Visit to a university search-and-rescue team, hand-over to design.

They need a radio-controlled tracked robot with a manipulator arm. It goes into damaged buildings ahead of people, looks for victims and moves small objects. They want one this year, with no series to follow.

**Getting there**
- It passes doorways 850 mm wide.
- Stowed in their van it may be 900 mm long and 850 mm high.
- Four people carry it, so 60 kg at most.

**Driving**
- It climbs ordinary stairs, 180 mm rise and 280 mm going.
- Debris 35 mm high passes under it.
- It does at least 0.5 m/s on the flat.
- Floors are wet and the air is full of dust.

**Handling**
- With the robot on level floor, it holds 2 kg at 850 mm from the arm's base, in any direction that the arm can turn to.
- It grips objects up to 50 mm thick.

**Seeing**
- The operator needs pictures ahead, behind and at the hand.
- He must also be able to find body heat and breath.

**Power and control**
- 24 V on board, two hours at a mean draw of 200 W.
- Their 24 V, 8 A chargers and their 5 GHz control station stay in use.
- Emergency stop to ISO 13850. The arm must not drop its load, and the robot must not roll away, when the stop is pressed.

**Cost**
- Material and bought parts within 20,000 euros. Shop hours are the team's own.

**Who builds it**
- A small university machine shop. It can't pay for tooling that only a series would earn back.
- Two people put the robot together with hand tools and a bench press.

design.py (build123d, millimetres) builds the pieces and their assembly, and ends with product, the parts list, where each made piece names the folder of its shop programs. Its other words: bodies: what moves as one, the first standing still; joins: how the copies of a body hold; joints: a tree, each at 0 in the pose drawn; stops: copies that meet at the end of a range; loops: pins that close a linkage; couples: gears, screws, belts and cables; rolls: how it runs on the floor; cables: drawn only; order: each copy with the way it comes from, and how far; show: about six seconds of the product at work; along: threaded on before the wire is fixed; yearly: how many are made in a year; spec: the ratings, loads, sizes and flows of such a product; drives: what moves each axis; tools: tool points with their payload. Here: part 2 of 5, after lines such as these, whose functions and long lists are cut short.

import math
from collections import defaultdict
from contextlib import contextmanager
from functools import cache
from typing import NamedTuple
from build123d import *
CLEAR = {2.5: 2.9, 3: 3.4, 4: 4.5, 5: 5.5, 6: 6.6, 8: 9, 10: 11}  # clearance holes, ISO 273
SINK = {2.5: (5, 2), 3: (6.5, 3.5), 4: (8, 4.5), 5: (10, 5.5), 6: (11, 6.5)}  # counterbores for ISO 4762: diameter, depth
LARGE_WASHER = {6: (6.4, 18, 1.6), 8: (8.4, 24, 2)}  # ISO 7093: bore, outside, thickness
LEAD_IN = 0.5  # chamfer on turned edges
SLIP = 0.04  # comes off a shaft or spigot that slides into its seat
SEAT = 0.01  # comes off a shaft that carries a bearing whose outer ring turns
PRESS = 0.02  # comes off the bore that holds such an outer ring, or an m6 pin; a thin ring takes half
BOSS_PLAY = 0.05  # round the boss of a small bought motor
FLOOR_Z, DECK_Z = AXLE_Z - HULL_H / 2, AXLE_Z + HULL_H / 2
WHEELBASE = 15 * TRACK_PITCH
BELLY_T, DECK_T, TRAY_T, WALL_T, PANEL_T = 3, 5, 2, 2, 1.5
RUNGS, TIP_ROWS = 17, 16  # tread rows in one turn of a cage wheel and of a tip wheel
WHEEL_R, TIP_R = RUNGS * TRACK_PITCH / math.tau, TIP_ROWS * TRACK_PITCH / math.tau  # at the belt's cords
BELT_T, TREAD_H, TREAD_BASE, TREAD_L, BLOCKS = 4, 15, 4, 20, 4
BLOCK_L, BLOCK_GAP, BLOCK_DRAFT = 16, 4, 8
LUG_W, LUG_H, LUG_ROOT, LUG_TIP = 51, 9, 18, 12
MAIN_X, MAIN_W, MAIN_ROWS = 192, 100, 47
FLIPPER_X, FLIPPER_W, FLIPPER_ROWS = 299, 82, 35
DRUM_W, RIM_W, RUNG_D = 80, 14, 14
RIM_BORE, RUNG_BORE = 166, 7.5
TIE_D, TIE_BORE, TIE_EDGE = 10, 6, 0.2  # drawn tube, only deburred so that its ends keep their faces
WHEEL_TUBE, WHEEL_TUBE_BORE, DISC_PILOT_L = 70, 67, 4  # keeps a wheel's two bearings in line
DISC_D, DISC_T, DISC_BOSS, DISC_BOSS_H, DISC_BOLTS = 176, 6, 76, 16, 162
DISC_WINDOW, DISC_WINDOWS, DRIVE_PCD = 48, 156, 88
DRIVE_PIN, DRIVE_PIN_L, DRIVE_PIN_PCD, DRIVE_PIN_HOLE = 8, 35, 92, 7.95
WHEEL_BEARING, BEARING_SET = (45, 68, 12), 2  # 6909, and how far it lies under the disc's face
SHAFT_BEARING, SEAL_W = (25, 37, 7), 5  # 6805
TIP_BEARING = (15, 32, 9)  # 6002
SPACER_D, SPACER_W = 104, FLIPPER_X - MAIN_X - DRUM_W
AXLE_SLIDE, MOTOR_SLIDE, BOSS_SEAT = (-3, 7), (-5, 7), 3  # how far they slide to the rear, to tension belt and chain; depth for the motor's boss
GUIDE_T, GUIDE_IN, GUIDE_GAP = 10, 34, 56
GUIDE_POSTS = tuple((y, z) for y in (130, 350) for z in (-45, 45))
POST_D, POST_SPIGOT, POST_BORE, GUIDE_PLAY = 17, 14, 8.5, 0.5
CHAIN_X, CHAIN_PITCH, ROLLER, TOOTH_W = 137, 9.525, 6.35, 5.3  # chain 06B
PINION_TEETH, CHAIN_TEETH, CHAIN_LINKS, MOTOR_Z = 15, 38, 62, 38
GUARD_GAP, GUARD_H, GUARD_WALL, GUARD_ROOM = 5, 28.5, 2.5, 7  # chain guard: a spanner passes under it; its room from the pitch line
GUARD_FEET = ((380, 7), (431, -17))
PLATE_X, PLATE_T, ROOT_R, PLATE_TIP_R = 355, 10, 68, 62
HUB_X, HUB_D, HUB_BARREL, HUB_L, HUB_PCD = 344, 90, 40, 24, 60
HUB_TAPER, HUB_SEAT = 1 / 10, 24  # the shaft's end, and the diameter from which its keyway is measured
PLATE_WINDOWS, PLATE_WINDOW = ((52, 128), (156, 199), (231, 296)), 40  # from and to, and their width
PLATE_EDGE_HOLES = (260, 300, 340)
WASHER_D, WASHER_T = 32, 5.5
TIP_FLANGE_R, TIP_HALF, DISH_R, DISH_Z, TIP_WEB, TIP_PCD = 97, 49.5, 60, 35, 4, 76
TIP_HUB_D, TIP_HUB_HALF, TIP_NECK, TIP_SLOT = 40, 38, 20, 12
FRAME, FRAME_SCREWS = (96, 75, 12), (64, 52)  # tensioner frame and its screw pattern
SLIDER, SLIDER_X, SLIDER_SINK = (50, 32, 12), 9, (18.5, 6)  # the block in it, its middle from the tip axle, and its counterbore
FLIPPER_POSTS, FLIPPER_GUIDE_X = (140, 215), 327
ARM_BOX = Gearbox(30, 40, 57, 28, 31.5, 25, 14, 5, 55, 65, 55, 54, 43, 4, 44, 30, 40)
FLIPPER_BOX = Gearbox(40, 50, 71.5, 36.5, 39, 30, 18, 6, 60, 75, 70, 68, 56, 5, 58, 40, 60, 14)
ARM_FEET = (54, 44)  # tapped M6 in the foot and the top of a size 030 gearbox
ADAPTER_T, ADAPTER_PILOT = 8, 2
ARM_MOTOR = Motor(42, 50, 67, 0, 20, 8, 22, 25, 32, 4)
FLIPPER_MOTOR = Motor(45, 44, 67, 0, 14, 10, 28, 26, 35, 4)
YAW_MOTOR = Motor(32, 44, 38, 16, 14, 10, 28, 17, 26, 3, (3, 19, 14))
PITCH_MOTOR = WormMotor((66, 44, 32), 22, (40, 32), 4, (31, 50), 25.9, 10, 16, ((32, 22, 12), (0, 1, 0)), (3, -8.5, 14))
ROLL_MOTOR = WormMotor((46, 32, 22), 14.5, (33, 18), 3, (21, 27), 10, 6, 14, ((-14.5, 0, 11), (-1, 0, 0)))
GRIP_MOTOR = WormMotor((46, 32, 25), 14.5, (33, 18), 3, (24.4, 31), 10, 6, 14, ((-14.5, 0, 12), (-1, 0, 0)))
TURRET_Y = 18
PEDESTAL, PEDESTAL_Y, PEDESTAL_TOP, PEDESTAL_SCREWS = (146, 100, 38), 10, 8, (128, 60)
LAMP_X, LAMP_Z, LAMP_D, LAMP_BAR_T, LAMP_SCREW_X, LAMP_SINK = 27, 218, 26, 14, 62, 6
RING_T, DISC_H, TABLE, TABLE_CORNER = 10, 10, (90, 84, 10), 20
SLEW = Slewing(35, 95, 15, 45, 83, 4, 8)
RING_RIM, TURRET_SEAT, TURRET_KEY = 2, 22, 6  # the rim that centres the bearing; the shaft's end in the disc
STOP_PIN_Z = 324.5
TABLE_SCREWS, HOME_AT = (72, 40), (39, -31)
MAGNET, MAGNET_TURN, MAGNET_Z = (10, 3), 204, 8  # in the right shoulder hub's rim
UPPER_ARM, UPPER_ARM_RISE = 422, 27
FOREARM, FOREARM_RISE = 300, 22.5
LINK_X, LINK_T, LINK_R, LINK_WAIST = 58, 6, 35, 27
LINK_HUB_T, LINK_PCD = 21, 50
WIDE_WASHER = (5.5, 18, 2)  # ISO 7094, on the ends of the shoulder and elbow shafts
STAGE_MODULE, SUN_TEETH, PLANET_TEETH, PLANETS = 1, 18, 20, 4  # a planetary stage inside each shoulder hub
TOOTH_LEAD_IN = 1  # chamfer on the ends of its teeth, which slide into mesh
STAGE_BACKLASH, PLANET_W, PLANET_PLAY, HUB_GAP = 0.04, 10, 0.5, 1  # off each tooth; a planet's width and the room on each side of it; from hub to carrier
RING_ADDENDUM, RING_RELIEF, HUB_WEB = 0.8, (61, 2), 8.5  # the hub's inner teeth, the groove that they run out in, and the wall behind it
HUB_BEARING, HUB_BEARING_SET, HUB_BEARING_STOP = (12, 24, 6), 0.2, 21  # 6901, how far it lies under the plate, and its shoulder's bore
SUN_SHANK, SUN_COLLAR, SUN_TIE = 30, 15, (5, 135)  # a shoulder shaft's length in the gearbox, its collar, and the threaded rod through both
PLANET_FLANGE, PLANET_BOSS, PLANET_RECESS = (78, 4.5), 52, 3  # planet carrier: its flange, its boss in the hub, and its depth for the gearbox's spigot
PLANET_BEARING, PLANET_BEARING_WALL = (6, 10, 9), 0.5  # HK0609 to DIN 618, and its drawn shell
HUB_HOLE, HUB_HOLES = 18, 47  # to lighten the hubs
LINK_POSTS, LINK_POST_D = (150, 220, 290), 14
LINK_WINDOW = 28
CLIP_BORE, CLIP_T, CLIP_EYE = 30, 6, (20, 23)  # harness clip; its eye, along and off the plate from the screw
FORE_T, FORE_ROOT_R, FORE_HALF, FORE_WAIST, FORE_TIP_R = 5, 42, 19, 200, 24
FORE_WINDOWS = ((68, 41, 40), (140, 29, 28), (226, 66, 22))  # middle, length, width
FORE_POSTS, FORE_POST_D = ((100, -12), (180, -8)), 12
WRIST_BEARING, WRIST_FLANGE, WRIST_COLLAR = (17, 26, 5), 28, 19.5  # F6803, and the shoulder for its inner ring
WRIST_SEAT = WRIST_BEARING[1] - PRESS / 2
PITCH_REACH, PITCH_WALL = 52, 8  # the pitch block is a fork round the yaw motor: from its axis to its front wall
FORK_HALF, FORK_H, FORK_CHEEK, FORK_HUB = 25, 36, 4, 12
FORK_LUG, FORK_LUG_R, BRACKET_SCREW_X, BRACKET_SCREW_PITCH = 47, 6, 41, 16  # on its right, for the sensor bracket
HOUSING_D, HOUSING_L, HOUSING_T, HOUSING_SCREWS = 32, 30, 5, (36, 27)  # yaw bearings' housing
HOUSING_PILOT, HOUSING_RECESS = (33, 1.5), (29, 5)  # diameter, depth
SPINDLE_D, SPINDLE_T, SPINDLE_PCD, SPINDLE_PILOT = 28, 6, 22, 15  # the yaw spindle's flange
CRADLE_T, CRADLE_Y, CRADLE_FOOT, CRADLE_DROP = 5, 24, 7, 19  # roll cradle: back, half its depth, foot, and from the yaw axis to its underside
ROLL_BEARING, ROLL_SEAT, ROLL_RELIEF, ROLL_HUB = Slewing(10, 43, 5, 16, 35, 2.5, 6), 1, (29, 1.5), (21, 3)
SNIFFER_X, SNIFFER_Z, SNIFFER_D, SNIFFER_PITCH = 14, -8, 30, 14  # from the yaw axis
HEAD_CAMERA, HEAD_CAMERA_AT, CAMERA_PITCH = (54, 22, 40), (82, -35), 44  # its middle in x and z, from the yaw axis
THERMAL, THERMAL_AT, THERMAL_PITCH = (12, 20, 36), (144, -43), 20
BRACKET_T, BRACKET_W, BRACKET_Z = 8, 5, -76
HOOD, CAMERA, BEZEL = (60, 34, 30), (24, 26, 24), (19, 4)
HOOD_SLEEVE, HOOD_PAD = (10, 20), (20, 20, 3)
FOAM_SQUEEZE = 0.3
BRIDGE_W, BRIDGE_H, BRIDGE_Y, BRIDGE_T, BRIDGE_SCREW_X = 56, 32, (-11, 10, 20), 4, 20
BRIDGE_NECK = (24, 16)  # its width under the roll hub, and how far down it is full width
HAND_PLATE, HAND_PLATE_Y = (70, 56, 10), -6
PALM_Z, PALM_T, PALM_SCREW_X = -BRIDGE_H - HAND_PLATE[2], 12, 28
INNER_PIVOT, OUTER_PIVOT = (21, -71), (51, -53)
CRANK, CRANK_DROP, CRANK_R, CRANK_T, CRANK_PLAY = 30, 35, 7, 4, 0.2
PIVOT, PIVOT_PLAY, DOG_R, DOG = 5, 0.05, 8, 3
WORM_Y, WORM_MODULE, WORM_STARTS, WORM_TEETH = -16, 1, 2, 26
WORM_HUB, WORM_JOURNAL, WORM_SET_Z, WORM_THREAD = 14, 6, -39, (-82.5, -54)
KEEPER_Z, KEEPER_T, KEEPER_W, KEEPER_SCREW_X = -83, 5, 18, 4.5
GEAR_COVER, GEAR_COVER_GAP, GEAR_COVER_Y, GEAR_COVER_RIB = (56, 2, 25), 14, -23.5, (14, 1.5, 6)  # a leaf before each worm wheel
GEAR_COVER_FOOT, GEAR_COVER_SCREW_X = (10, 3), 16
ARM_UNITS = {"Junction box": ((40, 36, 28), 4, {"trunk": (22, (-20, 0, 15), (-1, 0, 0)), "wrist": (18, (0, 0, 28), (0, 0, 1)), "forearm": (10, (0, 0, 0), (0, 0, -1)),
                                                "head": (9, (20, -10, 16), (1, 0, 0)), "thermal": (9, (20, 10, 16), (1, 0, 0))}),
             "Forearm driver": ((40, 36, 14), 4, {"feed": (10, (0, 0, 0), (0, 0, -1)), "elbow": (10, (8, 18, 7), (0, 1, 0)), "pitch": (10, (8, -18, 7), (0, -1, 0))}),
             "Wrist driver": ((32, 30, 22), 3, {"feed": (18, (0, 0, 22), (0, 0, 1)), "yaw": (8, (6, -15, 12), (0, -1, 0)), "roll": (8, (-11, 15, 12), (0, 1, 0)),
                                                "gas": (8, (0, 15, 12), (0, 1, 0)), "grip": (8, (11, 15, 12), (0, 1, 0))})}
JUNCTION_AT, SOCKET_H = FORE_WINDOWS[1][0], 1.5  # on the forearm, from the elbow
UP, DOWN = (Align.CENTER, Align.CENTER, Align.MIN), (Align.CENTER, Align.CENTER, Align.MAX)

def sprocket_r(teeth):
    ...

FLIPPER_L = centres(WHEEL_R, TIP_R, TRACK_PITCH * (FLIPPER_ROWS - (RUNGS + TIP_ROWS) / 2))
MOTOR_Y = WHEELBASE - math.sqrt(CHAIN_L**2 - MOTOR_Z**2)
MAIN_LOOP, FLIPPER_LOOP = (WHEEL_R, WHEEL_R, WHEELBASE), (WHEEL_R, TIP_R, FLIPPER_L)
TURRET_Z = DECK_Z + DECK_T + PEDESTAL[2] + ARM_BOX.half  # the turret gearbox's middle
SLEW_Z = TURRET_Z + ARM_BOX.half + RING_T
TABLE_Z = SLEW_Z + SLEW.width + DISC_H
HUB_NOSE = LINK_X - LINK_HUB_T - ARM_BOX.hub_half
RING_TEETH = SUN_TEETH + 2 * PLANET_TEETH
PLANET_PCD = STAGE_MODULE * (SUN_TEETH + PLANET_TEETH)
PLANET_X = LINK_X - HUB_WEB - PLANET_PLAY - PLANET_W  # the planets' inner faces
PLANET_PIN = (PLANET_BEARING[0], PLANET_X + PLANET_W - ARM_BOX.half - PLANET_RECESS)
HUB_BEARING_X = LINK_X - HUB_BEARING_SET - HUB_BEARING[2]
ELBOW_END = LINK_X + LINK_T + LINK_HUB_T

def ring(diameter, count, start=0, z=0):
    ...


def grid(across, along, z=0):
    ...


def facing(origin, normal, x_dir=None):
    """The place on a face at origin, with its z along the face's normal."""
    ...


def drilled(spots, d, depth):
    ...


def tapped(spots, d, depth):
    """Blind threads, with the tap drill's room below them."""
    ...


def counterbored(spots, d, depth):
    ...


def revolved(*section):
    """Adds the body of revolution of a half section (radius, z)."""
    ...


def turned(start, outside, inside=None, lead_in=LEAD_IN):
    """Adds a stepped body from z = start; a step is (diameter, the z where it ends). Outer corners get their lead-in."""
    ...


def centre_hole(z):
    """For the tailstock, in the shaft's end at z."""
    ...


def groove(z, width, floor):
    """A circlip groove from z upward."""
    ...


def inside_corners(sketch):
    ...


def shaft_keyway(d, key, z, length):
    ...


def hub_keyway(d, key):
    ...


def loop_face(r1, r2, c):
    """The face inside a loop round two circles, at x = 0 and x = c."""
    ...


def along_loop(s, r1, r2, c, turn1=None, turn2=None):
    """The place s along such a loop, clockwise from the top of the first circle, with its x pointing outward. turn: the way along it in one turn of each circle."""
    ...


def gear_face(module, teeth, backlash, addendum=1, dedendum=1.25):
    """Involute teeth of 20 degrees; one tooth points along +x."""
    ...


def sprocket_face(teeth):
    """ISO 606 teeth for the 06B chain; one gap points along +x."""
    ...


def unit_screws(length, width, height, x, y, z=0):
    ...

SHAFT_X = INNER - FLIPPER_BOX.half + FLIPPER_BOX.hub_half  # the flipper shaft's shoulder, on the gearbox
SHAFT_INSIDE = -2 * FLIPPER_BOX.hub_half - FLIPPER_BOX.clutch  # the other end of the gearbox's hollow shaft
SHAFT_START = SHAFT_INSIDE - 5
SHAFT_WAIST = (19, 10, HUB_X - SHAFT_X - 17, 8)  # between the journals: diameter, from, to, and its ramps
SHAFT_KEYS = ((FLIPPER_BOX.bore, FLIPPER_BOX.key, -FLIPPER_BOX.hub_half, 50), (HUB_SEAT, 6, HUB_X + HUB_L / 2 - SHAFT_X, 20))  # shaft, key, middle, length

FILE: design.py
@cache
def make_flipper_shaft():
    """The end screw draws the hub up its taper, which carries the torque."""
    journal, taper = SHAFT_BEARING[0], HUB_X - SHAFT_X
    end = taper + HUB_L - 1
    with BuildPart() as shaft:
        turned(SHAFT_START, [(FLIPPER_BOX.bore - SLIP, 0), (journal, end)])
        waist, start, stop, ramp = SHAFT_WAIST
        tip = (journal - HUB_TAPER * (end - LEAD_IN - taper)) / 2
        with BuildSketch(Plane.XZ) as relief:
            Polygon((journal / 2, start), (journal / 2, stop), (waist / 2, stop - ramp), (waist / 2, start + ramp), align=None)
            Polygon((journal / 2, taper), (journal / 2, end), (tip - LEAD_IN, end), (tip, end - LEAD_IN), align=None)
        revolve(relief.sketch, axis=Axis.Z, mode=Mode.SUBTRACT)
        groove(SHAFT_INSIDE - 1.4, 1.3, 17)  # DIN 471, 18
        for seat in SHAFT_KEYS:
            shaft_keyway(*seat)
        tapped([facing((0, 0, SHAFT_START), (0, 0, -1))], 6, 12)
        tapped([Pos(0, 0, end)], 8, 16)
    return shaft.part


@cache
def make_wheel_cage():
    """Two rims and the rungs that drive the belt's lugs; one gap points along +x."""
    outside = WHEEL_R - BELT_T / 2
    with BuildPart() as cage:
        Cylinder(outside, DRUM_W)
        chamfer(cage.edges().filter_by(GeomType.CIRCLE), 1.5)
        Cylinder(outside, DRUM_W - 2 * RIM_W, mode=Mode.SUBTRACT)
        with Locations(ring(2 * outside - RUNG_D - 1, RUNGS, 180 / RUNGS)):
            Cylinder(RUNG_D / 2, DRUM_W - 2 * RIM_W)
            Cylinder(RUNG_BORE / 2, DRUM_W, mode=Mode.SUBTRACT)
        with BuildSketch():
            Circle(RIM_BORE / 2)
            with Locations(ring(DISC_BOLTS, 4, 45)):
                Circle(TIE_D / 2 + 3, mode=Mode.SUBTRACT)  # eyes for the ties
        extrude(amount=DRUM_W / 2, both=True, mode=Mode.SUBTRACT)
        drilled([Pos(0, 0, DRUM_W / 2), Rot(X=180) * Pos(0, 0, DRUM_W / 2)], DISC_D + 0.4, DISC_T)
        drilled(ring(DISC_BOLTS, 4, 45, DRUM_W / 2), TIE_D + 0.3, DRUM_W)
    return cage.part


@cache
def make_wheel_tie():
    """Between a wheel's two discs: the screws tighten on it, and it drives the cage.."""
    return tube(TIE_D, TIE_BORE, DRUM_W - 2 * DISC_T, TIE_EDGE)


@cache
def make_wheel_tube():
    """Both discs' pilots enter its bore."""
    return tube(WHEEL_TUBE, WHEEL_TUBE_BORE, DRUM_W - 2 * DISC_BOSS_H - 0.1, 0.3)


@cache
def make_wheel_disc():
    """Its outer face is z = 0. Two of them, back to back, each take two of the wheel's four screws."""
    _, seat, width = WHEEL_BEARING
    floor = -BEARING_SET - width
    with BuildPart() as disc:
        turned(-DISC_BOSS_H - DISC_PILOT_L, [(WHEEL_TUBE_BORE - SLIP, -DISC_BOSS_H), (DISC_BOSS, -DISC_T), (DISC_D, 0)], [(seat - 6, floor), (seat - PRESS, 0)])
        drilled(ring(DISC_WINDOWS, 8, 22.5), DISC_WINDOW, DISC_T)  # leaves eight spokes
        drilled(ring(DISC_BOLTS, 2, 45), CLEAR[5], DISC_T)
        drilled(ring(DISC_BOLTS, 2, -45), 5, DISC_T)
        drilled(ring(DRIVE_PCD, 4), 6, DISC_T)
        drilled(ring(DRIVE_PIN_PCD, 4, 45), DRIVE_PIN + 0.2, (DRIVE_PIN_L - SPACER_W + 1) / 2)  # blind, so that the pins are captive
    return disc.part


@cache
def make_coupling_spacer():
    """Between the main wheel and the flipper's root wheel; its four pins drive the one from the other."""
    pilot, half = WHEEL_BEARING[1] - 0.2, SPACER_W / 2
    with BuildPart() as spacer:
        turned(-half - 1.5, [(pilot, -half), (SPACER_D + 4, half), (pilot, half + 1.5)], [(60, half + 1.5)])
        drilled(ring(DRIVE_PIN_PCD, 4, 45, half), DRIVE_PIN_HOLE, SPACER_W)
        drilled(ring(DRIVE_PCD, 8, 22.5, half), 16, SPACER_W)  # to lighten it
    return spacer.part


CHAIN_HUB = MAIN_X - DRUM_W / 2 - CHAIN_X  # from the teeth's middle to the wheel


@cache
def make_chain_wheel():
    with BuildPart() as wheel:
        turned(TOOTH_W / 2 - 1, [(DRIVE_PCD + 12, CHAIN_HUB), (WHEEL_BEARING[1] - PRESS - SLIP, CHAIN_HUB + 1.5)])
        extrude(sprocket_face(CHAIN_TEETH), amount=TOOTH_W / 2, both=True)
        Cylinder(30, 4 * CHAIN_HUB, mode=Mode.SUBTRACT)
        drilled(ring(DRIVE_PCD, 4, 0, CHAIN_HUB), CLEAR[6], 2 * CHAIN_HUB)
        drilled([p for start in (22.5, 45, 67.5) for p in ring(DRIVE_PCD - 5, 4, start, CHAIN_HUB)], 12, 2 * CHAIN_HUB)  # to lighten it
    return wheel.part


@cache
def make_chain_guard():
    """Slides over pinion and chain from the front, and is open behind the rear axle. x along the hull, z = 0 on the side plate.."""
    rear, front = Vector(WHEELBASE + AXLE_SLIDE[1], 0), Vector(MOTOR_Y + MOTOR_SLIDE[0], MOTOR_Z)
    along = Plane(origin=rear, x_dir=front - rear, z_dir=(0, 0, 1)).location
    band = lambda wall: along * loop_face(*[sprocket_r(teeth) + GUARD_ROOM + wall for teeth in (CHAIN_TEETH, PINION_TEETH)], (front - rear).length)
    with BuildPart() as guard:
        extrude(Pos(0, 0, GUARD_GAP) * band(GUARD_WALL), amount=GUARD_H - GUARD_GAP)
        with Locations(GUARD_FEET):
            Cylinder(8.5, GUARD_GAP + 2, align=UP)
        extrude(band(0), amount=GUARD_H - GUARD_WALL, mode=Mode.SUBTRACT)
        with BuildSketch():
            with Locations(along):
                Rectangle(200, 200, align=(Align.MAX, Align.CENTER))
            with Locations((WHEELBASE + AXLE_SLIDE[0], 0)):
                Circle(DRIVE_PCD / 2 + 9)  # the chain wheel's hub
                Rectangle(100, DRIVE_PCD + 18, align=(Align.MIN, Align.CENTER))
        extrude(amount=GUARD_H, mode=Mode.SUBTRACT)
        drilled([Pos(WHEELBASE + AXLE_SLIDE[0], 0, GUARD_H)], DISC_D, GUARD_WALL + 1)  # the wheel covers the chain here, and its screws' heads pass
        drilled([Pos(*at, GUARD_GAP + 2) for at in GUARD_FEET], CLEAR[4], GUARD_GAP + 2)
    return guard.part


def tread_bar(width):
    """One row of blocks on its strip: x across the track, z outward."""
    step = (width + BLOCK_GAP - 2) / BLOCKS
    with BuildPart() as bar:
        with BuildSketch():
            Rectangle(width, TREAD_L)
        extrude(amount=TREAD_BASE, taper=BLOCK_DRAFT)
        with BuildSketch(Plane.XY.offset(TREAD_BASE)):
            with GridLocations(step, 0, BLOCKS, 1):
                Rectangle(step - BLOCK_GAP, BLOCK_L)
        extrude(amount=TREAD_H - TREAD_BASE, taper=BLOCK_DRAFT)
        chamfer(bar.edges().group_by(Axis.Z)[-1], 1)
    return bar.part


@cache
def make_main_tread():
    return tread_bar(MAIN_W)


@cache
def make_flipper_tread():
    return tread_bar(FLIPPER_W)


def guide_face(loop, start, end):
    """What lies inside a belt between its wheels, from x = start to end."""
    r1, r2, c = loop
    under = BELT_T / 2 + GUIDE_PLAY
    with BuildSketch() as flat:
        add(loop_face(r1 - under, r2 - under, c))
        with Locations(((start + end) / 2, 0)):
            Rectangle(end - start, 3 * r1, mode=Mode.INTERSECT)
        for x, r in ((0, r1), (c, r2)):
            with Locations((x, 0)):
                Circle(r + 3, mode=Mode.SUBTRACT)
        fillet(flat.vertices(), 4)
    return flat.sketch


@cache
def make_track_guide():
    """The belt's margins slide on its two long edges.."""
    with BuildPart() as guide:
        with BuildSketch():
            add(guide_face(MAIN_LOOP, 72, WHEELBASE - 72))
            for start, end in ((146, 233), (247, 334), (366, 448)):
                with Locations(((start + end) / 2, 0)):
                    RectangleRounded(end - start, 164, 14, mode=Mode.SUBTRACT)
        extrude(amount=GUIDE_T)
        drilled([Pos(y, z, GUIDE_T) for y, z in GUIDE_POSTS], POST_SPIGOT + 0.2, GUIDE_T)
    return guide.part


@cache
def make_flipper_guide():
    with BuildPart() as guide:
        with BuildSketch():
            add(guide_face(FLIPPER_LOOP, 75, FLIPPER_L - 72))
            with Locations([(sum(FLIPPER_POSTS) / 2, y) for y in (-48, 48)]):
                SlotOverall(125, 64, mode=Mode.SUBTRACT)
        extrude(amount=GUIDE_T)
        drilled([Pos(x, 0, GUIDE_T) for x in FLIPPER_POSTS], POST_SPIGOT + 0.2, GUIDE_T)
    return guide.part


def tube(outside, bore, length, lead_in=LEAD_IN):
    with BuildPart() as piece:
        turned(0, [(outside, length)], [(bore, length)], lead_in)
    return piece.part


def guide_post(length):
    """The guide lies between its collar and a large washer; the spigot reaches through, so that the screw tightens on metal."""
    _, collar, thick = LARGE_WASHER[8]
    with BuildPart() as post:
        turned(0, [(POST_D, length - thick), (collar, length), (POST_SPIGOT, length + GUIDE_T)], [(POST_BORE, length + GUIDE_T)], 0.3)
    return post.part


@cache
def make_inner_guide_post():
    return guide_post(GUIDE_IN)


@cache
def make_outer_guide_post():
    return guide_post(GUIDE_GAP - LARGE_WASHER[8][2])


@cache
def make_flipper_guide_post():
    return guide_post(PLATE_X - FLIPPER_GUIDE_X - GUIDE_T)


# ================================================================ flippers
@cache
def make_flipper_plate():
    """x from the root to the tip, z outward."""
    with BuildPart() as plate:
        with BuildSketch():
            add(loop_face(ROOT_R, PLATE_TIP_R, FLIPPER_L))
            Circle(HUB_BARREL / 2, mode=Mode.SUBTRACT)
            with Locations((FLIPPER_L, 0)):
                SlotCenterToCenter(TIP_SLOT, TIP_NECK + 0.1, mode=Mode.SUBTRACT)
            for start, end in PLATE_WINDOWS:
                with Locations(((start + end) / 2, 0)):
                    RectangleRounded(end - start, PLATE_WINDOW, 12, mode=Mode.SUBTRACT)
        extrude(amount=PLATE_T)
        edge = [along_loop(s, ROOT_R, PLATE_TIP_R, FLIPPER_L) * Rot(Y=90) for s in PLATE_EDGE_HOLES]
        tapped([Pos(0, 0, PLATE_T / 2) * Rot(X=turn) * p for turn in (0, 180) for p in edge], 4, 8)
        drilled(ring(HUB_PCD, 6, 30, PLATE_T), CLEAR[6], PLATE_T)
        drilled([Pos(x, 0, PLATE_T) for x in FLIPPER_POSTS], 8, PLATE_T)
        drilled([Pos(FLIPPER_L, 0) * p for p in grid(*FRAME_SCREWS, PLATE_T)], 5, PLATE_T)
    return plate.part


@cache
def make_flipper_hub():
    flange, mouth = PLATE_X - HUB_X, SHAFT_BEARING[0] / 2
    bore = lambda z: mouth - HUB_TAPER * z / 2
    with BuildPart() as hub:
        turned(0, [(HUB_D, flange), (HUB_BARREL - SLIP, HUB_L)])
        with BuildSketch(Plane.XZ):  # taper bore
            Polygon((0, 0), (bore(LEAD_IN) + LEAD_IN, 0), (bore(LEAD_IN), LEAD_IN), (bore(HUB_L - 1), HUB_L - 1), (bore(HUB_L - 1), HUB_L), (0, HUB_L), align=None)
        revolve(axis=Axis.Z, mode=Mode.SUBTRACT)
        hub_keyway(HUB_SEAT, 6)
        drilled(ring(HUB_PCD, 6, 30, flange), 6, flange)
    return hub.part


@cache
def make_end_washer():
    """Countersunk for ISO 10642 M8."""
    bore, head, r = CLEAR[8] / 2, SUNK_HEAD[8][0] / 2, WASHER_D / 2
    with BuildPart() as washer:
        revolved((bore, 0), (r - LEAD_IN, 0), (r, LEAD_IN), (r, WASHER_T - LEAD_IN), (r - LEAD_IN, WASHER_T), (head, WASHER_T), (bore, WASHER_T - head + bore))
    return washer.part


@cache
def make_tensioner_frame():
    with BuildPart() as frame:
        with BuildSketch():
            RectangleRounded(*FRAME[:2], 3)
            with Locations((SLIDER_X, 0)):
                RectangleRounded(SLIDER[0] + TIP_SLOT, SLIDER[1] + 0.2, 6, mode=Mode.SUBTRACT)
        extrude(amount=FRAME[2])
        counterbored(grid(*FRAME_SCREWS, FRAME[2]), 5, FRAME[2])
        drilled([facing((FRAME[0] / 2, 0, FRAME[2] / 2), (1, 0, 0))], CLEAR[6], FRAME[0] / 2)
    return frame.part


@cache
def make_tensioner_block():
    """The draw screw pulls it along the frame, and the screw sunk in it clamps the tip axle.."""
    with BuildPart() as block:
        with BuildSketch():
            with Locations((SLIDER_X, 0)):
                RectangleRounded(*SLIDER[:2], 6)
        extrude(amount=SLIDER[2])
        drilled([Pos(0, 0, SLIDER[2])], 10.2, SLIDER[2])
        drilled([Pos(0, 0, SLIDER[2])], *SLIDER_SINK)
        tapped([facing((SLIDER_X + SLIDER[0] / 2, 0, SLIDER[2] / 2), (1, 0, 0))], 6, 19)
    return block.part


TIP_AXLE_IN = FLIPPER_X - TIP_HUB_HALF - PLATE_X  # the tip wheel's inner end, from the plate
TIP_NECK_END = PLATE_T - 0.5


@cache
def make_tip_axle():
    """z = 0 on the plate's inner face. Its neck slides in the plate's slot."""
    with BuildPart() as axle:
        turned(TIP_AXLE_IN + 0.3, [(TIP_BEARING[0] - SEAT, TIP_AXLE_IN + 2 * TIP_HUB_HALF), (TIP_NECK, -6), (34, 0), (TIP_NECK, TIP_NECK_END)])
        tapped([facing((0, 0, TIP_AXLE_IN + 0.3), (0, 0, -1))], 6, 14)
        tapped([Pos(0, 0, TIP_NECK_END)], 10, 16)
    return axle.part


@cache
def make_tip_hub():
    _, seat, width = TIP_BEARING
    web, end = DISH_Z - TIP_WEB, TIP_HUB_HALF
    with BuildPart() as hub:
        turned(-end, [(TIP_HUB_D, -web), (TIP_HUB_D + 4, web), (TIP_HUB_D, end)], [(seat - PRESS, width - end), (seat - 4, end - width), (seat - PRESS, end)])
    return hub.part


@cache
def make_tip_spacer():
    """Between the bearings' inner rings: the end screw tightens on it, and not through the balls.."""
    return tube(TIP_NECK, TIP_BEARING[0] + 0.2, 2 * (TIP_HUB_HALF - TIP_BEARING[2]))


@cache
def make_tip_wheel_half():
    """A dished shell: flange, land for the belt's margin, and half of the groove for its lugs."""
    land, belt, lugs, wall = TIP_R - BELT_T / 2, FLIPPER_W / 2 + 0.5, LUG_W / 2 + 1, 3.5
    floor, bore, web = land - LUG_H - 2, TIP_HUB_D / 2 + 0.1, DISH_Z - TIP_WEB
    with BuildPart() as half:
        revolved((bore, web), (DISH_R - 1, web), (DISH_R + 5, TIP_HALF - 4), (land - wall, TIP_HALF - 4), (land - wall, lugs + wall), (floor - wall, lugs + wall),
                 (floor - wall, 0), (floor, 0), (floor, lugs), (land, lugs), (land, belt), (TIP_FLANGE_R, belt), (TIP_FLANGE_R, TIP_HALF),
                 (DISH_R + 2, TIP_HALF), (DISH_R - 4, DISH_Z), (bore, DISH_Z))
        face = half.edges().filter_by(GeomType.CIRCLE).group_by(Axis.Z)[-1].sort_by(SortBy.RADIUS)
        fillet(face[-1], 6)
        fillet(half.edges().filter_by(GeomType.CIRCLE).group_by(Axis.Z)[-1].sort_by(SortBy.RADIUS)[0], 3)
        with Locations(ring(TIP_PCD, 5)):
            Cylinder(6, web, align=UP)
        drilled(ring(TIP_PCD, 5, 0, DISH_Z), CLEAR[5], DISH_Z)
    return half.part


def motor_adapter(box, motor):
    """Between a gear motor, on z = 0, and a worm gearbox's flange."""
    with BuildPart() as adapter:
        Box(box.flange, box.flange, ADAPTER_T, align=UP)
        fillet(adapter.edges().filter_by(Axis.Z), 4)
        Cylinder((box.pilot - SLIP) / 2, ADAPTER_T + ADAPTER_PILOT, align=UP)
        drilled([Pos(0, 0, ADAPTER_T + ADAPTER_PILOT)], motor.shaft + 6, ADAPTER_T + ADAPTER_PILOT)
        drilled([Rot(X=180)], motor.boss + 0.1, 3)
        counterbored(ring(motor.pcd, 4, 0, ADAPTER_T + ADAPTER_PILOT), motor.screw, ADAPTER_T + ADAPTER_PILOT)
        drilled(grid(box.pattern, box.pattern, ADAPTER_T), CLEAR[box.screw], ADAPTER_T)
    return adapter.part


@cache
def make_flipper_motor_adapter():
    return motor_adapter(FLIPPER_BOX, FLIPPER_MOTOR)


# ================================================================ turret, shoulder and elbow
@cache
def make_arm_motor_adapter():
    return motor_adapter(ARM_BOX, ARM_MOTOR)


def on_pedestal_front(x):
    return facing((x, -PEDESTAL[1] / 2, LAMP_Z - DECK_Z - DECK_T), (0, -1, 0), (1, 0, 0))


@cache
def make_pedestal():
    """Carries the turret gearbox and the lamps; hollow from below."""
    length, width, height = PEDESTAL
    with BuildPart() as pedestal:
        Box(*PEDESTAL, align=UP)
        fillet(pedestal.edges().filter_by(Axis.Z), 3)
        with BuildSketch():
            RectangleRounded(PEDESTAL_SCREWS[0] - 20, width - 12, 8)
            RectangleRounded(length - 10, PEDESTAL_SCREWS[1] - 18, 8)
        extrude(amount=height - PEDESTAL_TOP, mode=Mode.SUBTRACT)
        turret = Pos(0, TURRET_Y - PEDESTAL_Y, height)
        drilled([turret], ARM_BOX.spigot + 0.1, PEDESTAL_TOP)
        drilled([turret * p for p in ring(ARM_BOX.pcd, 4, 45)], CLEAR[6], PEDESTAL_TOP)
        tapped([p * Rot(X=180) for p in grid(*PEDESTAL_SCREWS)], 6, 14)
        tapped([on_pedestal_front(x) for x in (-LAMP_SCREW_X, LAMP_SCREW_X)], 5, 9)
        drilled([on_pedestal_front(x) for x in (-LAMP_X, LAMP_X)], 8, 6)  # lamp leads
        drilled([facing((-length / 2, 0, 15), (-1, 0, 0))], 12, 20)  # their way out
    return pedestal.part


@cache
def make_lamp_bar():
    with BuildPart() as bar:
        with BuildSketch():
            for turn in (0, 180):
                add(Rot(Z=turn) * Pos(LAMP_X, 0) * loop_face(16, 10.5, LAMP_SCREW_X - LAMP_X))
            Rectangle(2 * LAMP_X, 30)
        extrude(amount=LAMP_BAR_T)
        chamfer(bar.faces().sort_by(Axis.Z)[-1].edges(), 1)
        drilled(grid(2 * LAMP_X, 0, LAMP_BAR_T), LAMP_D + 0.4, LAMP_BAR_T)
        drilled(grid(2 * LAMP_X, 0, 3), LAMP_D + 3.4, 3)  # the lamps' flanges
        drilled(grid(2 * LAMP_SCREW_X, 0, LAMP_BAR_T), CLEAR[5], LAMP_BAR_T)
        drilled(grid(2 * LAMP_SCREW_X, 0, LAMP_BAR_T), 13, LAMP_SINK)
    return bar.part


@cache
def make_turret_ring():
    """Centres the crossed roller bearing on the turret gearbox's spigot."""
    top = RING_T + RING_RIM
    with BuildPart() as base:
        turned(0, [(SLEW.outside + 2 * RING_RIM, top)], [(ARM_BOX.spigot + SLIP, 3), (46, RING_T - 1), (68, RING_T), (SLEW.outside + PRESS, top)])
        counterbored(ring(ARM_BOX.pcd, 4, 45, RING_T), 6, RING_T)
        drilled(SLEW.outer_holes(RING_T), SLEW.screw, RING_T)
    return base.part


DISC_PILOT, DISC_R = SLEW.width, SLEW.outside / 2 - 1.5
DISC_STOP = facing((0, -DISC_R, STOP_PIN_Z - SLEW_Z - SLEW.width), (0, -1, 0))


@cache
def make_turret_disc():
    """z = 0 on the bearing's inner ring."""
    with BuildPart() as disc:
        turned(-DISC_PILOT, [(SLEW.bore - SLIP, 0), (56, 1), (2 * DISC_R, DISC_H)], [(TURRET_SEAT, DISC_H)])
        hub_keyway(TURRET_SEAT, TURRET_KEY)
        counterbored(SLEW.inner_holes(DISC_H), SLEW.screw, DISC_H)
        drilled(grid(*TABLE_SCREWS, DISC_H), 5, DISC_H)
        tapped([DISC_STOP], 5, 13)
    return disc.part


@cache
def make_turret_table():
    with BuildPart() as table:
        with BuildSketch():
            RectangleRounded(*TABLE[:2], TABLE_CORNER)
        extrude(amount=TABLE[2])
        counterbored(grid(*TABLE_SCREWS, TABLE[2]), 5, TABLE[2])
        counterbored([p * Rot(X=180) for p in grid(*ARM_FEET[::-1])], 6, TABLE[2])
        drilled([Pos(*HOME_AT, TABLE[2])], 3, TABLE[2])
    return table.part


def joint_shaft(steps, start, keys, ends=()):
    with BuildPart() as shaft:
        turned(start, steps)
        for seat in keys:
            shaft_keyway(*seat)
        for z in ends:
            tapped([facing((0, 0, z), (0, 0, z))], 5, 12)
        if not ends:
            centre_hole(start)
    return shaft.part


TURRET_KEYS = ((ARM_BOX.bore, ARM_BOX.key, 2, 50), (TURRET_SEAT, TURRET_KEY, 50, 22))  # shaft, key, middle, length
SHOULDER_KEY = (ARM_BOX.bore, ARM_BOX.key, ARM_BOX.hub_half - SUN_SHANK / 2, 25)
ELBOW_KEYS = tuple((ARM_BOX.bore, ARM_BOX.key, *seat) for seat in ((-71, 20), (0, 50), (71, 20)))

@cache
def make_turret_shaft():
    """z = 0 in the middle of the gearbox.."""
    d, top = ARM_BOX.bore - SLIP, TABLE_Z - TURRET_Z
    return joint_shaft([(d, ARM_BOX.hub_half), (TURRET_SEAT + 3, top - DISC_H - DISC_PILOT - 0.2), (TURRET_SEAT - SLIP, top - 0.5)], -ARM_BOX.half, TURRET_KEYS)


def blank_d(teeth):
    return STAGE_MODULE * (teeth + 2)


def tooth_gaps(teeth, start, end):
    """Cuts the teeth of a sun or a planet into its turned blank."""
    with BuildSketch(Plane.XY.offset(start)) as gaps:
        Circle(blank_d(teeth))
        add(gear_face(STAGE_MODULE, teeth, STAGE_BACKLASH, addendum=1.1), mode=Mode.SUBTRACT)
    extrude(gaps.sketch, amount=end - start, mode=Mode.SUBTRACT)


SUN_FACE = (ARM_BOX.hub_half, PLANET_X + PLANET_W)


@cache
def make_shoulder_shaft():
    """One in each end of the gearbox's hollow shaft, with the sun cut on it."""
    (start, stop), end = SUN_FACE, HUB_BEARING_X + HUB_BEARING[2] - 0.3
    with BuildPart() as shaft:
        turned(start - SUN_SHANK, [(ARM_BOX.bore - SLIP, start), (blank_d(SUN_TEETH), stop), (SUN_COLLAR, HUB_BEARING_X), (HUB_BEARING[0] - SEAT, end)], [(CLEAR[SUN_TIE[0]], end)], TOOTH_LEAD_IN)
        tooth_gaps(SUN_TEETH, start, stop)
        shaft_keyway(*SHOULDER_KEY)
    return shaft.part


@cache
def make_planet_gear():
    with BuildPart() as gear:
        turned(0, [(blank_d(PLANET_TEETH), PLANET_W)], [(PLANET_BEARING[1] - PRESS / 2, PLANET_W)], TOOTH_LEAD_IN)
        tooth_gaps(PLANET_TEETH, 0, PLANET_W)
    return gear.part


PLANET_COVER, PLANET_SEAT = LINK_X - LINK_HUB_T - HUB_GAP - ARM_BOX.half, PLANET_X - PLANET_PLAY - ARM_BOX.half  # the carrier's faces toward the hub and the planets


@cache
def make_planet_carrier():
    """Stands still on the shoulder gearbox's side flange, centred by its spigot, and closes the hub. z = 0 on that flange.."""
    with BuildPart() as carrier:
        turned(0, [PLANET_FLANGE, (2 * LINK_R, PLANET_COVER), (PLANET_BOSS, PLANET_SEAT)],
               [(ARM_BOX.spigot + SLIP, PLANET_RECESS), (ARM_BOX.hub + 1, PLANET_FLANGE[1]), (blank_d(SUN_TEETH) + 1, PLANET_SEAT)])
        drilled(ring(ARM_BOX.pcd, 4, 45, PLANET_COVER), CLEAR[6], PLANET_COVER)
        drilled(ring(ARM_BOX.pcd, 4, 45, PLANET_COVER), SINK[6][0], PLANET_COVER - PLANET_FLANGE[1])
        drilled(ring(PLANET_PCD, PLANETS, 0, PLANET_SEAT), PLANET_PIN[0] - PRESS, PLANET_SEAT)
    return carrier.part


@cache
def make_elbow_shaft():
    end = ELBOW_END - 0.3
    return joint_shaft([(ARM_BOX.bore - SLIP, end)], -end, ELBOW_KEYS, (-end, end))


@cache
def make_link_hub():
    """At the elbow: its nose points to the gearbox, through the plate."""
    with BuildPart() as hub:
        turned(-HUB_NOSE, [(ARM_BOX.hub - SLIP, 0), (2 * LINK_R, LINK_HUB_T)], [(ARM_BOX.bore, LINK_HUB_T)])
        hub_keyway(ARM_BOX.bore, ARM_BOX.key)
        drilled(ring(LINK_PCD, 4, 45, LINK_HUB_T), 5, LINK_HUB_T)
        drilled(ring(HUB_HOLES, 4, 270, LINK_HUB_T), HUB_HOLE, LINK_HUB_T)
    return hub.part


def inner_teeth():
    """The opening of a shoulder hub; one gap points along +x."""
    return gear_face(STAGE_MODULE, RING_TEETH, -STAGE_BACKLASH, addendum=1.25, dedendum=RING_ADDENDUM)


RING_BORE, HUB_FLOOR = STAGE_MODULE * (RING_TEETH - 2 * RING_ADDENDUM), LINK_HUB_T - HUB_WEB
RING_MOUTH = (RING_RELIEF[0] - RING_BORE) / 2  # the inner teeth are chamfered to below their root


def shoulder_hub(magnet):
    """A cup, open toward the gearbox, whose wall is the ring gear; it turns on the end of its shoulder shaft."""
    seat = LINK_HUB_T - HUB_BEARING_SET - HUB_BEARING[2]
    with BuildPart() as hub:
        turned(0, [(2 * LINK_R, LINK_HUB_T)], [(RING_BORE, HUB_FLOOR), (HUB_BEARING_STOP, seat), (HUB_BEARING[1] - PRESS / 2, LINK_HUB_T)])
        Cone(RING_BORE / 2 + RING_MOUTH, RING_BORE / 2, RING_MOUTH, align=UP, mode=Mode.SUBTRACT)
        drilled([Pos(0, 0, HUB_FLOOR)], *RING_RELIEF)
        extrude(inner_teeth(), amount=HUB_FLOOR, dir=(0, 0, 1), mode=Mode.SUBTRACT)
        drilled(ring(LINK_PCD, 4, 45, LINK_HUB_T), 5, HUB_WEB)
        if magnet:
            drilled([MAGNET_SEAT], *MAGNET_POCKET)
    return hub.part


MAGNET_SEAT = Rot(Z=MAGNET_TURN) * facing((LINK_R, 0, MAGNET_Z), (1, 0, 0))
MAGNET_POCKET = (MAGNET[0] + 0.1, MAGNET[1] + 0.5)


@cache
def make_shoulder_hub():
    return shoulder_hub(False)


@cache
def make_index_hub():
    """The right shoulder hub: its magnet faces the home sensor when the arm is folded."""
    return shoulder_hub(True)


@cache
def make_elbow_spacer():
    return tube(22, ARM_BOX.bore + 0.2, LINK_X + LINK_T - HUB_NOSE - ARM_BOX.hub_half)


@cache
def make_upper_arm_plate():
    """x from the shoulder to the elbow."""
    with BuildPart() as plate:
        with BuildSketch() as flat:
            for end, turn in ((0, 0), (UPPER_ARM, 180)):
                add(Pos(end, 0) * Rot(Z=turn) * loop_face(LINK_R, LINK_WAIST, 110))
            with Locations((UPPER_ARM / 2, 0)):
                Rectangle(UPPER_ARM - 220, 2 * LINK_WAIST)
            stations = (42, *LINK_POSTS, UPPER_ARM - 42)
            for start, end in zip(stations, stations[1:]):
                with Locations(((start + end) / 2, 0)):
                    SlotOverall(end - start - 26, LINK_WINDOW, mode=Mode.SUBTRACT)
            Circle(WIDE_WASHER[1] / 2 + 1, mode=Mode.SUBTRACT)
            with Locations((UPPER_ARM, 0)):
                Circle(ARM_BOX.hub / 2 + 0.1, mode=Mode.SUBTRACT)
        extrude(amount=LINK_T)
        drilled([Pos(x, 0, LINK_T) for x in LINK_POSTS], CLEAR[6], LINK_T)
        drilled([Pos(x, 0) * p for x in (0, UPPER_ARM) for p in ring(LINK_PCD, 4, 45, LINK_T)], CLEAR[5], LINK_T)
    return plate.part


@cache
def make_harness_clip():
    """Leads the arm's cables along a plate."""
    along, off = CLIP_EYE
    with BuildPart() as clip:
        with BuildSketch():
            with Locations((along / 2 + 2, 0)):
                RectangleRounded(along + 26, LINK_WINDOW, 4)
        extrude(amount=CLIP_T)
        with Locations((along + 9, 0)):  # a key in the plate's window
            Box(4, LINK_WINDOW - 0.6, LINK_T / 2, align=DOWN)
        with BuildSketch(Plane.YZ.offset(along)):
            with Locations((0, off)):
                Circle(CLIP_BORE / 2 + 3)
                Rectangle(12, off, align=(Align.CENTER, Align.MAX))
                Circle(CLIP_BORE / 2, mode=Mode.SUBTRACT)
        extrude(amount=5, both=True)
        drilled([Pos(0, 0, CLIP_T)], CLEAR[6], CLIP_T)
    return clip.part


def post(d, half, screw):
    with BuildPart() as piece:
        turned(-half, [(d, half)])
        tapped([facing((0, 0, z), (0, 0, z)) for z in (-half, half)], screw, 2 * screw + 2)
    return piece.part


@cache
def make_upper_arm_post():
    return post(LINK_POST_D, LINK_X, 6)


@cache
def make_forearm_post():
    return post(FORE_POST_D, ARM_BOX.half, 5)


def motor_holes(motor, z=0):
    """In a worm gear motor's own frame."""
    return [Pos(motor.box[0] / 2 - motor.nose, 0) * p for p in grid(*motor.holes, z)]


ON_PITCH_AXIS = Pos(FOREARM, 0) * Rot(Z=180)  # the pitch motor, on the forearm plate


@cache
def make_forearm_plate():
    """x from the elbow to the wrist."""
    with BuildPart() as plate:
        with BuildSketch():
            add(loop_face(FORE_ROOT_R, FORE_HALF, FORE_WAIST))
            add(Pos(FORE_WAIST, 0) * loop_face(FORE_HALF, FORE_TIP_R, FOREARM - FORE_WAIST))
            Circle(ARM_BOX.spigot / 2 + 0.1, mode=Mode.SUBTRACT)
            for x, length, width in FORE_WINDOWS:
                with Locations((x, 0)):
                    SlotOverall(length, width, mode=Mode.SUBTRACT)
            with Locations((FOREARM, 0)):
                Circle(WRIST_SEAT / 2, mode=Mode.SUBTRACT)
        extrude(amount=FORE_T)
        drilled(ring(ARM_BOX.pcd, 4, 45, FORE_T), CLEAR[6], FORE_T)
        drilled([Pos(*at, FORE_T) for at in FORE_POSTS], CLEAR[5], FORE_T)
        drilled(unit_screws(*ARM_UNITS["Junction box"][0], JUNCTION_AT, 0, FORE_T), 4, FORE_T)
        drilled([ON_PITCH_AXIS * p for p in motor_holes(PITCH_MOTOR, FORE_T)], CLEAR[PITCH_MOTOR.screw], FORE_T)
    return plate.part


# ================================================================ wrist
WRIST_INSIDE = ARM_BOX.half - 1  # the bearings' inner faces
TRUNNION_ROOT, TRUNNION_END, FORK_FRONT = WRIST_INSIDE - 0.05, WRIST_INSIDE + WRIST_BEARING[2], PITCH_REACH + PITCH_WALL
FORK_GAP = YAW_MOTOR.d + 1
ON_FORK = facing((FORK_FRONT, 0, 0), (1, 0, 0), (0, 0, -1))  # its x points to the right


def fork_side():
    """The pitch block, seen along its axis."""
    with BuildSketch() as side:
        upper = [(-FORK_HUB, FORK_HUB), (0, FORK_HUB), (PITCH_REACH - FORK_HUB, FORK_H / 2), (FORK_FRONT, FORK_H / 2)]
        Polygon(*[(x, -y) for x, y in upper], *upper[::-1], align=None)
        fillet(side.vertices().group_by(Axis.X)[0], FORK_HUB - 1)
    return side.sketch


def fork_slot():
    """The room for the yaw motor, seen from above; it runs out at the rear."""
    with BuildSketch(Plane.XZ) as slot:
        with Locations(((PITCH_REACH + FORK_HUB) / 2, 0)):
            RectangleRounded(PITCH_REACH - FORK_HUB, 2 * (FORK_HALF - FORK_CHEEK), 4.5)
        RectangleRounded(4 * FORK_HUB, FORK_GAP, 4.5)
    return slot.sketch


@cache
def make_pitch_block():
    """z along the pitch axis, to the left, and x to the front. The pitch motor's shaft is keyed into the left trunnion."""
    with BuildPart() as block:
        extrude(fork_side(), amount=FORK_HALF, both=True)
        with Locations((PITCH_REACH, 0)):
            Box(PITCH_WALL, FORK_H, FORK_LUG, align=(Align.MIN, Align.CENTER, Align.MAX))
        fillet(block.edges().filter_by(Axis.Y).sort_by_distance((PITCH_REACH, 0, -FORK_HALF))[0], FORK_LUG_R)
        Cylinder(WRIST_COLLAR / 2, 2 * TRUNNION_ROOT)
        Cylinder(WRIST_BEARING[0] / 2, 2 * TRUNNION_END)
        chamfer(block.edges().filter_by(GeomType.CIRCLE).filter_by(lambda edge: abs(abs(edge.arc_center.Z) - TRUNNION_END) < 0.01), 0.3)
        extrude(fork_slot(), amount=FORK_H, both=True, mode=Mode.SUBTRACT)
        Cylinder(PITCH_MOTOR.shaft / 2, 2 * TRUNNION_END, mode=Mode.SUBTRACT)
        hub_keyway(PITCH_MOTOR.shaft, PITCH_MOTOR.key[0])
        drilled([ON_FORK], *HOUSING_PILOT)
        drilled([ON_FORK], YAW_MOTOR.boss + BOSS_PLAY, PITCH_WALL)
        counterbored([ON_FORK * p for p in ring(YAW_MOTOR.pcd, 4, 45, -HOUSING_PILOT[1])], YAW_MOTOR.screw, PITCH_WALL)
        tapped([ON_FORK * p for p in grid(*HOUSING_SCREWS)], 3, 6)
        drilled([ON_FORK * Pos(BRACKET_SCREW_X, 0) * p for p in grid(0, BRACKET_SCREW_PITCH)], 4, PITCH_WALL)
    return block.part


@cache
def make_yaw_housing():
    """z = 0 on the pitch block. A flanged bearing enters from each end.."""
    pilot, depth = HOUSING_PILOT
    with BuildPart() as housing:
        with BuildSketch():
            RectangleRounded(HOUSING_SCREWS[0] + 9, FORK_H, 4)
        extrude(amount=HOUSING_T)
        Cylinder(HOUSING_D / 2, HOUSING_L, align=UP)
        Cylinder((pilot - SLIP) / 2, depth - 0.2, align=DOWN)
        Cylinder(WRIST_SEAT / 2, 2 * HOUSING_L, mode=Mode.SUBTRACT)
        Cylinder(HOUSING_RECESS[0] / 2, 2 * HOUSING_RECESS[1], mode=Mode.SUBTRACT)
        drilled(grid(*HOUSING_SCREWS, HOUSING_T), CLEAR[3], HOUSING_T)
    return housing.part


YAW_BEARINGS = (HOUSING_RECESS[1] - 1, HOUSING_L + 1)  # their outer faces, from the pitch block
SPINDLE_END = YAW_BEARINGS[1] + 1 + SPINDLE_T


@cache
def make_yaw_spindle():
    """Carries the hand on two bearings, so that the motor's shaft takes only torque. z as in its housing.."""
    with BuildPart() as spindle:
        turned(1, [(WRIST_BEARING[0], YAW_BEARINGS[1]), (WRIST_COLLAR, SPINDLE_END - SPINDLE_T), (SPINDLE_D, SPINDLE_END), (SPINDLE_PILOT - SLIP, SPINDLE_END + 2)],
               [(YAW_MOTOR.shaft, SPINDLE_END + 2)], 0.3)
        groove(YAW_BEARINGS[0] - 1.1, 1.1, 16.2)  # DIN 471, 17
        hub_keyway(YAW_MOTOR.shaft, YAW_MOTOR.key[0])
        drilled(ring(SPINDLE_PCD, 4, 45, SPINDLE_END), 3, SPINDLE_T)
    return spindle.part


@cache
def make_sensor_bracket():
    """Flat; x to the right and y up from the yaw axis."""
    left, top, (cx, cz), (tx, tz) = 2 * BRACKET_SCREW_X - FORK_LUG, BRACKET_SCREW_PITCH / 2 + 6, HEAD_CAMERA_AT, THERMAL_AT
    with BuildPart() as bracket:
        with BuildSketch() as flat:
            Polygon((left, top), (left, cz - 8), (cx - 22, cz - 8), (cx - 22, BRACKET_Z - BRACKET_W / 2), (tx - 8, BRACKET_Z - BRACKET_W / 2), (tx + 4, BRACKET_Z + 14), (tx + 4, tz + 15),
                    (tx - 4, tz + 15), (tx - 4, tz - 16), (tx - 11, BRACKET_Z + BRACKET_W / 2), (cx - 12, BRACKET_Z + BRACKET_W / 2), (cx - 12, cz - 8), (cx + 27, cz - 8),
                    (cx + 27, cz + 8), (FORK_LUG, cz + 8), (FORK_LUG, top), align=None)
            fillet(flat.vertices(), 2)
        extrude(amount=BRACKET_T, dir=(0, 0, 1))
        drilled([Pos(*THERMAL_AT) * p for p in grid(0, THERMAL_PITCH, BRACKET_T)], CLEAR[2.5], BRACKET_T)
        drilled([Pos(*HEAD_CAMERA_AT) * p for p in grid(CAMERA_PITCH, 0, BRACKET_T)], CLEAR[3], BRACKET_T)
        drilled([Pos(BRACKET_SCREW_X, 0) * p for p in grid(0, BRACKET_SCREW_PITCH, BRACKET_T)], CLEAR[4], BRACKET_T)
    return bracket.part


SNIFFER = facing((SNIFFER_X, -CRADLE_Y, SNIFFER_Z), (0, -1, 0), (1, 0, 0))


def sniffer_screws(z=0):
    return [Pos(0, -SNIFFER_PITCH / 2) * p for p in grid(SNIFFER_PITCH, 0, z)]


@cache
def make_roll_cradle():
    """An angle on the yaw spindle, with the roll motor on its foot and the roll bearing under it. The origin is where yaw and roll axes cross."""
    under, back = Pos(0, 0, -CRADLE_DROP) * Rot(X=180), facing((0, CRADLE_Y, 0), (0, 1, 0))
    with BuildPart() as cradle:
        with Locations((-CRADLE_Y, -CRADLE_Y, -CRADLE_DROP)):
            Box(CRADLE_Y + ROLL_MOTOR.box[0] - ROLL_MOTOR.nose, 2 * CRADLE_Y, CRADLE_FOOT, align=Align.MIN)
        fillet(cradle.edges().filter_by(Axis.Z), 7)
        with BuildSketch(Plane.XZ.offset(-CRADLE_Y)):
            Circle(SPINDLE_D / 2)
            Rectangle(SPINDLE_D, CRADLE_DROP, align=(Align.CENTER, Align.MAX))
        extrude(amount=CRADLE_T)
        drilled([under], ROLL_BEARING.outside + SLIP, ROLL_SEAT)
        drilled([under], *ROLL_RELIEF)  # clear of the inner ring
        drilled([under], ROLL_MOTOR.boss + BOSS_PLAY, CRADLE_FOOT)
        drilled([under * p for p in ROLL_BEARING.outer_holes(0)], ROLL_BEARING.screw, CRADLE_FOOT)
        counterbored([under * p for p in motor_holes(ROLL_MOTOR, -ROLL_SEAT)], ROLL_MOTOR.screw, CRADLE_FOOT)
        drilled([under * p for p in motor_holes(ROLL_MOTOR)], SINK[ROLL_MOTOR.screw][0], ROLL_SEAT)
        drilled([back], SPINDLE_PILOT, CRADLE_T)
        drilled([back * p for p in ring(SPINDLE_PCD, 4, 45)], CLEAR[3], CRADLE_T)
        tapped([SNIFFER * p for p in sniffer_screws()], 2.5, 5)
    return cradle.part


def flatted_bore(d, flat):
    """Its flat faces -y."""
    with BuildSketch() as bore:
        Circle(d / 2)
        with Locations((0, -flat)):
            Rectangle(d, d, align=(Align.CENTER, Align.MAX), mode=Mode.SUBTRACT)
    return bore.sketch


ROLL_HUB_BORE = (ROLL_MOTOR.shaft + 0.1, ROLL_MOTOR.shaft / 2 - 0.45)


@cache
def make_roll_hub():
    """Clamped between the hand's bridge, on z = 0, and the roll bearing."""
    (flange, thick), pilot = ROLL_HUB, ROLL_BEARING.bore - SLIP
    with BuildPart() as hub:
        turned(-2, [(pilot, 0), (flange, thick), (pilot, thick + ROLL_BEARING.width)], lead_in=0.3)
        extrude(flatted_bore(*ROLL_HUB_BORE), amount=20, both=True, mode=Mode.SUBTRACT)
        drilled(ROLL_BEARING.inner_holes(thick), CLEAR[ROLL_BEARING.screw], thick)
    return hub.part


HOOD_ROOF = CAMERA[2] + HOOD_PAD[2] * (1 - FOAM_SQUEEZE)


@cache
def make_camera_hood():
    """Presses a camera on the shoulder gearbox through a foam pad; a second one holds the rear camera. It looks toward -y."""
    with BuildPart() as hood:
        with Locations((0, 4, 0)):
            Box(*HOOD, align=UP)
        chamfer(hood.faces().sort_by(Axis.Z)[-1].edges(), 0.8)
        with Locations((0, 3, 0)):
            Box(CAMERA[0] + 0.6, CAMERA[1] + 0.6, HOOD_ROOF, align=UP, mode=Mode.SUBTRACT)
        Box(CAMERA[0] - 4, 2 * HOOD[1], CAMERA[2] - 2, align=UP, mode=Mode.SUBTRACT)  # window, and the lead's way
        drilled(grid(ARM_FEET[1], 0, HOOD[2]), HOOD_SLEEVE[0] + 0.3, HOOD[2])
        drilled(grid(ARM_FEET[1], 0, HOOD[2]), 12.6, HOOD[2] - HOOD_SLEEVE[1])
    return hood.part


# ================================================================ hand
@cache
def make_hand_bridge():
    """Reaches over the gripper's motor, from the roll hub to the hand plate."""
    (front, wall, rear), (neck, drop) = BRIDGE_Y, BRIDGE_NECK
    with BuildPart() as bridge:
        with BuildSketch(Plane.XZ.offset(-rear)) as flat:
            right = [(BRIDGE_W / 2, -BRIDGE_H), (BRIDGE_W / 2, -drop), (neck / 2, -BRIDGE_T - 3), (neck / 2, 0)]
            Polygon(*right, *[(-x, z) for x, z in right[::-1]], align=None)
            fillet(inside_corners(flat.sketch_local), 6)
        extrude(amount=rear - wall)
        with Locations((0, (front + wall) / 2)):
            Box(neck, wall - front, BRIDGE_T, align=DOWN)
        drilled([Pos()], ROLL_BEARING.bore, BRIDGE_T)
        drilled(ROLL_BEARING.inner_holes(0), CLEAR[ROLL_BEARING.screw], BRIDGE_T)
        tapped([facing((x, (wall + rear) / 2, -BRIDGE_H), (0, 0, -1)) for x in (-BRIDGE_SCREW_X, BRIDGE_SCREW_X)], 4, 10)
    return bridge.part


def cover_screws(z):
    return [Pos(0, GEAR_COVER_Y - 0.65 * GEAR_COVER_FOOT[0]) * p * Rot(X=180) for p in grid(2 * GEAR_COVER_SCREW_X, 0, z)]


@cache
def make_gear_cover():
    """Hangs under the hand plate, on z = 0; the worm shows between its two leaves."""
    (width, thick, height), (foot, foot_t) = GEAR_COVER, GEAR_COVER_FOOT
    hanging = (Align.CENTER, Align.MAX, Align.MAX)
    with BuildPart() as cover:
        with Locations((0, GEAR_COVER_Y)):
            Box(*GEAR_COVER, align=hanging)
            Box(width, foot, foot_t, align=hanging)
            Box(GEAR_COVER_GAP, 2 * thick, height, align=hanging, mode=Mode.SUBTRACT)
        fillet(cover.edges().filter_by(Axis.Y).group_by(Axis.Z)[0], 3)
        with Locations((0, GEAR_COVER_Y - thick, -7)), Locations(grid((width + GEAR_COVER_GAP) / 2, 0)):
            Box(*GEAR_COVER_RIB, align=hanging)
        drilled(cover_screws(-foot_t), CLEAR[3], foot_t)
    return cover.part


@cache
def make_hand_plate():
    """z = 0 on the palm."""
    thick = HAND_PLATE[2]
    with BuildPart() as plate:
        with BuildSketch():
            with Locations((0, HAND_PLATE_Y)):
                RectangleRounded(*HAND_PLATE[:2], 3)
        extrude(amount=thick)
        drilled([Pos(0, WORM_Y, thick)], WORM_HUB + 0.05, thick)
        counterbored([Pos(0, WORM_Y) * p * Rot(X=180) for p in motor_holes(GRIP_MOTOR)], 3, thick)
        tapped(cover_screws(0), 3, 6)
        counterbored([Pos(x, 3, thick) for x in (-PALM_SCREW_X, PALM_SCREW_X)], 3, thick)
        drilled([Pos(x, sum(BRIDGE_Y[1:]) / 2, thick) for x in (-BRIDGE_SCREW_X, BRIDGE_SCREW_X)], CLEAR[4], thick)
        front = HAND_PLATE_Y - HAND_PLATE[1] / 2
        drilled([facing((0, front, WORM_SET_Z - PALM_Z), (0, -1, 0))], 3.5, WORM_Y - front)  # the key's way to the worm's set screw
    return plate.part


@cache
def make_palm():
    """Flat; x across the hand, y up."""
    (ix, iz), (ox, oz), edge = INNER_PIVOT, OUTER_PIVOT, HAND_PLATE[0] / 2 + 2
    right = [(KEEPER_W / 2, KEEPER_Z), (KEEPER_W / 2, iz - 7), (ix + 7, iz - 7), (ix + 12, oz - 7), (ox + 7, oz - 7), (ox + 7, oz + 7), (edge + 4, oz + 7), (edge, PALM_Z)]
    with BuildPart() as palm:
        with BuildSketch() as flat:
            Polygon(*right, *[(-x, z) for x, z in right[::-1]], align=None)
            fillet([v for v in flat.vertices() if abs(v.X) > ox or abs(v.X) > ix and v.Y < iz], 6.5)
            fillet(inside_corners(flat.sketch_local), 3.5)
        extrude(amount=PALM_T / 2, both=True)
        drilled([Pos(s * x, z, PALM_T / 2) for s in (-1, 1) for x, z in (INNER_PIVOT, OUTER_PIVOT)], PIVOT + PIVOT_PLAY, PALM_T)
        tapped([facing((x, PALM_Z, -3), (0, 1, 0)) for x in (-PALM_SCREW_X, PALM_SCREW_X)], 3, 8)
        tapped([facing((x, KEEPER_Z, 0), (0, -1, 0)) for x in (-KEEPER_SCREW_X, KEEPER_SCREW_X)], 3, 8)
    return palm.part


@cache
def make_worm_keeper():
    """The worm's lower bearing.."""
    with BuildPart() as keeper:
        with BuildSketch():
            with Locations((0, WORM_Y / 2)):
                RectangleRounded(KEEPER_W, PALM_T - WORM_Y, 3)
        extrude(amount=KEEPER_T)
        drilled([Pos(0, WORM_Y, KEEPER_T)], WORM_JOURNAL + 0.05, KEEPER_T)
        drilled(grid(2 * KEEPER_SCREW_X, 0, KEEPER_T), CLEAR[3], KEEPER_T)
    return keeper.part


def crank(dog):
    with BuildPart() as link:
        with BuildSketch():
            with Locations((CRANK / 2, 0)):
                SlotCenterToCenter(CRANK, 2 * CRANK_R)
        extrude(amount=CRANK_T / 2, both=True)
        drilled([Pos(x, 0, CRANK_T / 2) for x in (0, CRANK)], PIVOT - PRESS, CRANK_T)
        if dog:
            drilled([Pos(DOG_R, 0, CRANK_T / 2)], DOG - PRESS, CRANK_T)
    return link.part


@cache
def make_finger_link():
    return crank(False)


@cache
def make_drive_link():
    """A pin from the worm wheel turns it."""
    return crank(True)
